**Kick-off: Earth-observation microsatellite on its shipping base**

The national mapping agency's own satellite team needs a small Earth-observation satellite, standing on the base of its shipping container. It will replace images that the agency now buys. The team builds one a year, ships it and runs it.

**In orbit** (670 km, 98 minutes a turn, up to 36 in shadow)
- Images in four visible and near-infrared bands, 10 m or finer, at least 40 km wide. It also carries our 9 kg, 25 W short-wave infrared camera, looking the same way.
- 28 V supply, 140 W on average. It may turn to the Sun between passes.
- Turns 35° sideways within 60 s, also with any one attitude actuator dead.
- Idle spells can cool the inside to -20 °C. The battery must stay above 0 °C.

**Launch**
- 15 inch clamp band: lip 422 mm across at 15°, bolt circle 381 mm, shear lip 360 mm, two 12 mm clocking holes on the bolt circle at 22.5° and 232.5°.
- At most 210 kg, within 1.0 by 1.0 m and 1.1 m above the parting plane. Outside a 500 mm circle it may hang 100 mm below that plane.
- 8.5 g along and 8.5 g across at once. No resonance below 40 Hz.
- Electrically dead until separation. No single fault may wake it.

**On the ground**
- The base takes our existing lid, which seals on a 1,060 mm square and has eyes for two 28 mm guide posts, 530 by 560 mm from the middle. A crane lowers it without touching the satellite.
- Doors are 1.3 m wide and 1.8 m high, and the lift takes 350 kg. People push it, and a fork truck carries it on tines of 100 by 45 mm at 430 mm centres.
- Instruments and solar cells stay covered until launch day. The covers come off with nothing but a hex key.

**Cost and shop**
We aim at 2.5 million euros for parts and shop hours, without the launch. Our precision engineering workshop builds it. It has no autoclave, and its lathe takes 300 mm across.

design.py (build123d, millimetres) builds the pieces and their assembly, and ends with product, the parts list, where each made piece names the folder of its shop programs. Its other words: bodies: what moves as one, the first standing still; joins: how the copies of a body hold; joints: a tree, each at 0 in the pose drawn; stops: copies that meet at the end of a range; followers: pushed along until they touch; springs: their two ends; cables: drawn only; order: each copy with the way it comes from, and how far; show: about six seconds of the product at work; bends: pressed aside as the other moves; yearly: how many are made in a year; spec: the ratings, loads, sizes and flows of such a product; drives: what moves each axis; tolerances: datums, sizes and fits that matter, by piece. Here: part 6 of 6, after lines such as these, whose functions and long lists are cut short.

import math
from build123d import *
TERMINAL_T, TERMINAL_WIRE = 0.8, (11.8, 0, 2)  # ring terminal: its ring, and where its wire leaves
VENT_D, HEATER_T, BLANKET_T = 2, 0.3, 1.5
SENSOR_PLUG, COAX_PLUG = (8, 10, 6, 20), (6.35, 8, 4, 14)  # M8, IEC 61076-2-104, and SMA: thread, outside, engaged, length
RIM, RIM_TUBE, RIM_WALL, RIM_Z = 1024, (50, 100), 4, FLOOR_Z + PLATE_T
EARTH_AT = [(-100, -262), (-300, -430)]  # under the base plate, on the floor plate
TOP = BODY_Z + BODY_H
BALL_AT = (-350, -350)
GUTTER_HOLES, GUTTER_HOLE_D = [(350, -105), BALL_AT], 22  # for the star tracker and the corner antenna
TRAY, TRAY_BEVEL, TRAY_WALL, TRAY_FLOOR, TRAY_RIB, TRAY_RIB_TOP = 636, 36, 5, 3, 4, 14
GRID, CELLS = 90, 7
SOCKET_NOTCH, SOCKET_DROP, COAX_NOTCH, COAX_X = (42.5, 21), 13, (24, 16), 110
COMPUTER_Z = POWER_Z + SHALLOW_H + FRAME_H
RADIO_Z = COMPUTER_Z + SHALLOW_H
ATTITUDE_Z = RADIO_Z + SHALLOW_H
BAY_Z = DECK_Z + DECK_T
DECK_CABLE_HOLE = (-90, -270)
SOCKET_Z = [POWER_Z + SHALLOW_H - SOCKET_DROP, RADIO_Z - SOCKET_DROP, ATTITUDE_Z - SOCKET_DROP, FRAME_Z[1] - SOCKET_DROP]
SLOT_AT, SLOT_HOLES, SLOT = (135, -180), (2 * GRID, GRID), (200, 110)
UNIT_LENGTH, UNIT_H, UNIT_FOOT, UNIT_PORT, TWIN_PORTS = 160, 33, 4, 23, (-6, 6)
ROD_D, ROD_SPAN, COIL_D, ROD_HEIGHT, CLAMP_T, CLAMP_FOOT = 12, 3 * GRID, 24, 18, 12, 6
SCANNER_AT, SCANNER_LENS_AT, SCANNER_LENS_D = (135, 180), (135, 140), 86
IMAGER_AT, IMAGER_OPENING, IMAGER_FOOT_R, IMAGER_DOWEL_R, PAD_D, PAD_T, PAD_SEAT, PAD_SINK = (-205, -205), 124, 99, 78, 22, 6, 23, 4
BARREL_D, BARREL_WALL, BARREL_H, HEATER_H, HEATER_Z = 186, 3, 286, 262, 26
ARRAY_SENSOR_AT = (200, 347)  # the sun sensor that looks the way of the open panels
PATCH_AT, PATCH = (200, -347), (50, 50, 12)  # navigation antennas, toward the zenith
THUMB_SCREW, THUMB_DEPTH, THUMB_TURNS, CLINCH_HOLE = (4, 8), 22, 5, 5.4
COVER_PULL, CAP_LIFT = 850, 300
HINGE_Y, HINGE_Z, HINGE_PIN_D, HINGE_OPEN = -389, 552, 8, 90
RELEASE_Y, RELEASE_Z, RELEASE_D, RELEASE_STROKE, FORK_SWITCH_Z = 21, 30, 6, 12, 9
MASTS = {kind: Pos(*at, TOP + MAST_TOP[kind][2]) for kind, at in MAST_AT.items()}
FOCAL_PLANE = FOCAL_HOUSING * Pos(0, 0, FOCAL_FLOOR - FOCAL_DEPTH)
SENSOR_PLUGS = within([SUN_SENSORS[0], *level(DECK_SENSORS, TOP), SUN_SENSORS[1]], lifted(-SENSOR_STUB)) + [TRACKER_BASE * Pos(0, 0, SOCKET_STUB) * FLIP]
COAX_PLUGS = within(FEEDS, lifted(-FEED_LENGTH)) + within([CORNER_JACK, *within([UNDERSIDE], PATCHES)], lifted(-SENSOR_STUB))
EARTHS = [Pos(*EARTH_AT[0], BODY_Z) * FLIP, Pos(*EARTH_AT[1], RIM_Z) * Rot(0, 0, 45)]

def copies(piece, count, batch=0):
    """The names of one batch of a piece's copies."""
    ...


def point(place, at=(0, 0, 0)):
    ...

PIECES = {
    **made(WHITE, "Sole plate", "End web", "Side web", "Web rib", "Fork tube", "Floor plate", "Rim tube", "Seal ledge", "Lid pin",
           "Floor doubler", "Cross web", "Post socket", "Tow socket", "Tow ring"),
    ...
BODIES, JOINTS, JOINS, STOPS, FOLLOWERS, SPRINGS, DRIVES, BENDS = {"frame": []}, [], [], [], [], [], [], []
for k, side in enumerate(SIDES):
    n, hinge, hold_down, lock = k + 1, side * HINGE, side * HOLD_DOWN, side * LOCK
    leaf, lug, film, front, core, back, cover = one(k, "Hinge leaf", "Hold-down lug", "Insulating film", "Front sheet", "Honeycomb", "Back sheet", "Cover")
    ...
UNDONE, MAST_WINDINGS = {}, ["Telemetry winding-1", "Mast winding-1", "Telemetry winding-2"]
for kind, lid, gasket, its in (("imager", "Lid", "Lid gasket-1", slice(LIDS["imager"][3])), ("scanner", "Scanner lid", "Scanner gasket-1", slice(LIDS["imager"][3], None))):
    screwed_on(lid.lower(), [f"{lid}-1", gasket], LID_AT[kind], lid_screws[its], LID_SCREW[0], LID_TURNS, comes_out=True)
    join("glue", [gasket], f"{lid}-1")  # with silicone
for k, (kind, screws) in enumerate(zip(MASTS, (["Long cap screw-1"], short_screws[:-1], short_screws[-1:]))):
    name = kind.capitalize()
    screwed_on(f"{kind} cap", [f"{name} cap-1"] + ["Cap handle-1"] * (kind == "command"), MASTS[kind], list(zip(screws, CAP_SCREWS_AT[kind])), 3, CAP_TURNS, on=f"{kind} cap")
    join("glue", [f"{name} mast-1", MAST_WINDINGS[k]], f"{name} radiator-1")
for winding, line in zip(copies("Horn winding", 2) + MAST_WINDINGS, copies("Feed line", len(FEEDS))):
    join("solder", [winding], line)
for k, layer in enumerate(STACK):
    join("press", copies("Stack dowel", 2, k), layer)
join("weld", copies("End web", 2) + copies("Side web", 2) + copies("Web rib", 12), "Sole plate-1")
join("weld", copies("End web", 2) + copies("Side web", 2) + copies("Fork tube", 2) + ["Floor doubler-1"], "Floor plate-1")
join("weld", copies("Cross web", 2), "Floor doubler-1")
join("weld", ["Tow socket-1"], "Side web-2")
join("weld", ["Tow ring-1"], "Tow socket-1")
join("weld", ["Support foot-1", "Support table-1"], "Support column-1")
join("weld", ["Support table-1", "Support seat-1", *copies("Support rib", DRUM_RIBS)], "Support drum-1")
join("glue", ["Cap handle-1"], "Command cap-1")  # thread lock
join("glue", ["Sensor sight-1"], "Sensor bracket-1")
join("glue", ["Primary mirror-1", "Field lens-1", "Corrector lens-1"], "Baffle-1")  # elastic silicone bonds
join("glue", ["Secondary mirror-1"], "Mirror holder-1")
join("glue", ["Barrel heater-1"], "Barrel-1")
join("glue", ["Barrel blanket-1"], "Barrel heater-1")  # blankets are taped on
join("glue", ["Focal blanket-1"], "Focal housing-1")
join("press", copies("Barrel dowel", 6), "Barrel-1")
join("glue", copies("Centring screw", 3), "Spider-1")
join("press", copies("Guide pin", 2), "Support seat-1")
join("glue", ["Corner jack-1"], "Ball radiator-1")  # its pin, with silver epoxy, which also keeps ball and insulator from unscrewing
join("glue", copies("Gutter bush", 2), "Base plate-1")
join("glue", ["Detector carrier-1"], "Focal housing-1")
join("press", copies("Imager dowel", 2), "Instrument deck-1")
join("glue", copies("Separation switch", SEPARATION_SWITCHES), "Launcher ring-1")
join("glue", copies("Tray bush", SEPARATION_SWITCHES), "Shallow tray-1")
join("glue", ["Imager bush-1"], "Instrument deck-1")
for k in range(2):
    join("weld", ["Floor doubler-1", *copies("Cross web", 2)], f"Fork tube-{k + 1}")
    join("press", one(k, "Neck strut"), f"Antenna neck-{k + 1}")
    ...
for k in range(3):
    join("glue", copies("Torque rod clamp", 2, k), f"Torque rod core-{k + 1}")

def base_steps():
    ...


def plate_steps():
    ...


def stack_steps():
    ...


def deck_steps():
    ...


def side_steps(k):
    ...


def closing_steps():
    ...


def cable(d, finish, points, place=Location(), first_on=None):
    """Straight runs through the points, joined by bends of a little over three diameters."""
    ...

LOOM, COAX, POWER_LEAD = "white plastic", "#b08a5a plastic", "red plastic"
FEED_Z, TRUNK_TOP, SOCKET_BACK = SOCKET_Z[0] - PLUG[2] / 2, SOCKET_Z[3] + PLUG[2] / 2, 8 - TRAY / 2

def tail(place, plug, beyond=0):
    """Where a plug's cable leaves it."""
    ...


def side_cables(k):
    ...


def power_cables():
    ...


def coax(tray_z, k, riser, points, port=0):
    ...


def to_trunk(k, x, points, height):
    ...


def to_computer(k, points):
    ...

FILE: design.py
def payload_cables():
    *upper, ball, right, left = [tail(place, COAX_PLUG) for place in COAX_PLUGS]
    *domes, command, helix, telemetry = [[(*end[:2], TOP - 68), end] for end in upper]
    *sensors, array_sensor, tracker = [tail(place, SENSOR_PLUG) for place in SENSOR_PLUGS]
    (x, y), behind = BALL_AT, tail(SENSOR_PLUGS[-1], SENSOR_PLUG, 12)
    to_ball = [(x - 10, 345, 700), (x - 10, y + 60, 700), (x, y, 700), ball]
    earth = [[point(place, (x, *TERMINAL_WIRE[1:])) for x in (TERMINAL_WIRE[0], 32)] for place in EARTHS]
    coil_top, carrier = BAY_Z + ROD_HEIGHT + COIL_D / 2, point(FOCAL_PLANE)
    unit_z, port_z, under_imager, over_gyro = BAY_Z + UNIT_PORT, BAY_Z + UNIT_PORT + 4, carrier[2] - 30, ATTITUDE_Z + 110
    return [
        coax(RADIO_Z, 0, -345, domes[0]), coax(RADIO_Z, 3, -345, domes[1]),
        *[coax(RADIO_Z, k, -345, points, port) for k, ways in ((1, (telemetry, helix)), (2, (command, to_ball))) for points, port in zip(ways, TWIN_PORTS)],
        *[coax(COMPUTER_Z, k, PATCH_AT[1], [(*end[:2], 660), end]) for k, end in ((1, right), (3, left))],
        cable(3, LOOM, [(x, IMAGER_AT[1], BAY_Z + 90) for x in (IMAGER_AT[0] + BARREL_D / 2 + HEATER_T, SLOT_AT[0] - UNIT_LENGTH / 2)]),  # barrel heater and thermistor
        cable(4, LOOM, [carrier, (*IMAGER_AT, under_imager), (IMAGER_AT[0], -272, under_imager), (*DECK_CABLE_HOLE, under_imager), (*DECK_CABLE_HOLE, unit_z), (0, SLOT_AT[1], unit_z),
                        (SLOT_AT[0] - UNIT_LENGTH / 2 - 8, SLOT_AT[1], unit_z)]),
        cable(5, LOOM, [(SCANNER_AT[0], SCANNER_AT[1] - 100, BAY_Z + 90), (SLOT_AT[0], SLOT_AT[1] + SLOT[1] / 2, BAY_Z + 90)]),
        to_trunk(0, 5, [(COAX_X, SLOT_AT[1] - SLOT[1] / 2 - 10, port_z), (COAX_X, -300, port_z)], port_z),  # image data
        to_trunk(1, 5, [(x, SLOT_AT[1], BAY_Z + 60) for x in (SLOT_AT[0] + UNIT_LENGTH / 2, 250)], BAY_Z + 60),  # the processor's supply
        to_trunk(2, -10, [(SCANNER_AT[0], y, BAY_Z + 90) for y in (SCANNER_AT[1] + SLOT[1] / 2, 270)], BAY_Z + 90),  # the scanner's supply
        to_trunk(0, 0, [(0, 0, coil_top), (0, 0, coil_top + 25)], coil_top + 25),
        to_trunk(2, 5, [(2 * GRID - COIL_D / 2, TRAY / 2 + ROD_HEIGHT, TRUNK_TOP + 23)], TRUNK_TOP + 23),
        to_trunk(2, 0, [(-2 * GRID, 2 * GRID, coil_top), (-2 * GRID, 2 * GRID, coil_top + 25)], coil_top + 25),
        cable(4, LOOM, [(-10, SOCKET_BACK, SOCKET_Z[1]), (10, -SOCKET_BACK, SOCKET_Z[1])]),  # link and rod lines between the two computers
        cable(4, LOOM, [(x, y, SOCKET_Z[2]) for x, y in ((-10, SOCKET_BACK), (-10, 10), (SOCKET_BACK, 10))]),  # image data to the second transmitter
        *[to_trunk(k, -5, [end, (*end[:2], TOP - 90)], 1190) for k, end in enumerate(sensors)],
        cable(3, LOOM, [(0, 0, ATTITUDE_Z + TRAY_RIB_TOP + 70), (0, 0, over_gyro), (10, 220, over_gyro), (10, 270, SOCKET_Z[3]), (10, -SOCKET_BACK, SOCKET_Z[3])]),
        to_computer(1, [tracker, behind, (behind[0], GUTTER_HOLES[0][1], behind[2]), (*GUTTER_HOLES[0], behind[2])]),
        to_computer(2, [array_sensor, (*ARRAY_SENSOR_AT, 630), (140, ARRAY_SENSOR_AT[1], 660)]),
        cable(3.5, "black rubber", [*earth[0], (*EARTH_AT[0], 445), (-150, -280, 385), (-175, -320, RIM_Z + 2), *earth[1][::-1]]),  # earthing lead
    ]


def every(joint_name, value, count=4):
    return {f"{joint_name} {k + 1}": value for k in range(count)}


product = {
    "name": "Earth-observation microsatellite on its container base",
    "yearly": 1,
    "pieces": PIECES,
    "bodies": BODIES,
    # All screws that stay are thread-locked or staked, and the panels' inserts are potted; only some of these bonds are listed
    "joins": JOINS,
    "joints": JOINTS,
    "stops": STOPS,
    "followers": FOLLOWERS,
    "springs": SPRINGS,
    "bends": BENDS,
    "drives": DRIVES,
    # Rails
    #   array, 38 V, 3 A a panel: bus strips, two leads over each hinge, panel plug, power tray's plug, blocking diodes, charge regulator; its 12 A pass a 20 A fuse
    #   battery, 25.9 V, 50 Ah, 15 A: two packs, each through its guard and a fuse to the power board
    #   bus, 28 V, 14 A: the power board's three switches in series, then up to five lines a trunk, each through a latching current limiter that either controller reads and switches
    #   lines, by their limits: each wheel 2.9 A; each computer and navigation receiver 1 A; each X-band transmitter 2.9 A; each S-band transceiver 1.5 A;
    #     a side's sensors 0.6 A; image processor with barrel heater 5 A (3.9 on a low battery); scanner 1.5 A; each pack's two heaters 1.5 A
    #   umbilical: 4 A of charge through a fuse and a diode, battery voltage, CAN, and a test line for each of the three bus switches
    #   release, 28 V, 1.5 A a puller: fuse, inhibit switch, arm switch and four fire switches with diodes on the power board, through the trunks
    #   logic, 3.3 V, 0.2 A: a converter for each controller; on power board and computers a current limit and a watchdog that cuts it guard against latch-up
    # Drives and inputs
    #   wheel motors, 2 A peak: bridge and Hall inputs of their own driver, two 2 A contacts a pole of the M12 plug, attitude tray's socket; a braking wheel charges the battery
    #   pin pullers: fire switches, white lead from the top of each trunk
    #   torque rods, 0.1 A: each computer board's bridges drive a winding of their own, through the front and rear trunks and the link between them
    #   hinge and fork switches: inputs of the power board, through the trunks
    #   star tracker, gyro, magnetometer, sun sensors, probe, scanner, imager and radios: bus and two CAN buses, A and B; antennas by coaxial cable
    #   stop circuit: the separation switches are open while pressed; 1 or 3 closes the first bus switch, 2 or 4 the second, and pulling the safety plug the third.
    #     The release feed also needs the plug out and a real separation, so it stays dead in checkout. Both controllers read switches, plug and umbilical
    "cables": [c for k in range(4) for c in side_cables(k)] + power_cables() + payload_cables(),
    "order": base_steps() + plate_steps() + stack_steps() + deck_steps() + [step for k in range(4) for step in side_steps(k)] + closing_steps(),
    "show": [
        {"move": {**every("cover screw", 360 * THUMB_TURNS, 8), **UNDONE}, "seconds": 0.4},
        {"move": {**every("cover", COVER_PULL), "lid": CAP_LIFT, "scanner lid": CAP_LIFT, **{f"{kind} cap": CAP_LIFT for kind in MASTS}}, "seconds": 1.3},
        {"move": every("release", RELEASE_STROKE), "seconds": 0.4},
        {"move": every("panel", HINGE_OPEN), "seconds": 2},
        {"move": every("wheel", 1440), "seconds": 2, "steady": True},
    ],
    "spec": {"grams": 285000, "volts": 28, "watts": 140, "hot": {"Barrel heater-1": 30, **dict.fromkeys(copies("Battery heater", 4), 20)}},
    "tolerances": {"together": [["Barrel", "Mirror cell"], ["Barrel", "Spider"], ["Hinge leaf", "Panel insert"], ["Hold-down lug", "Panel insert"]]},
}
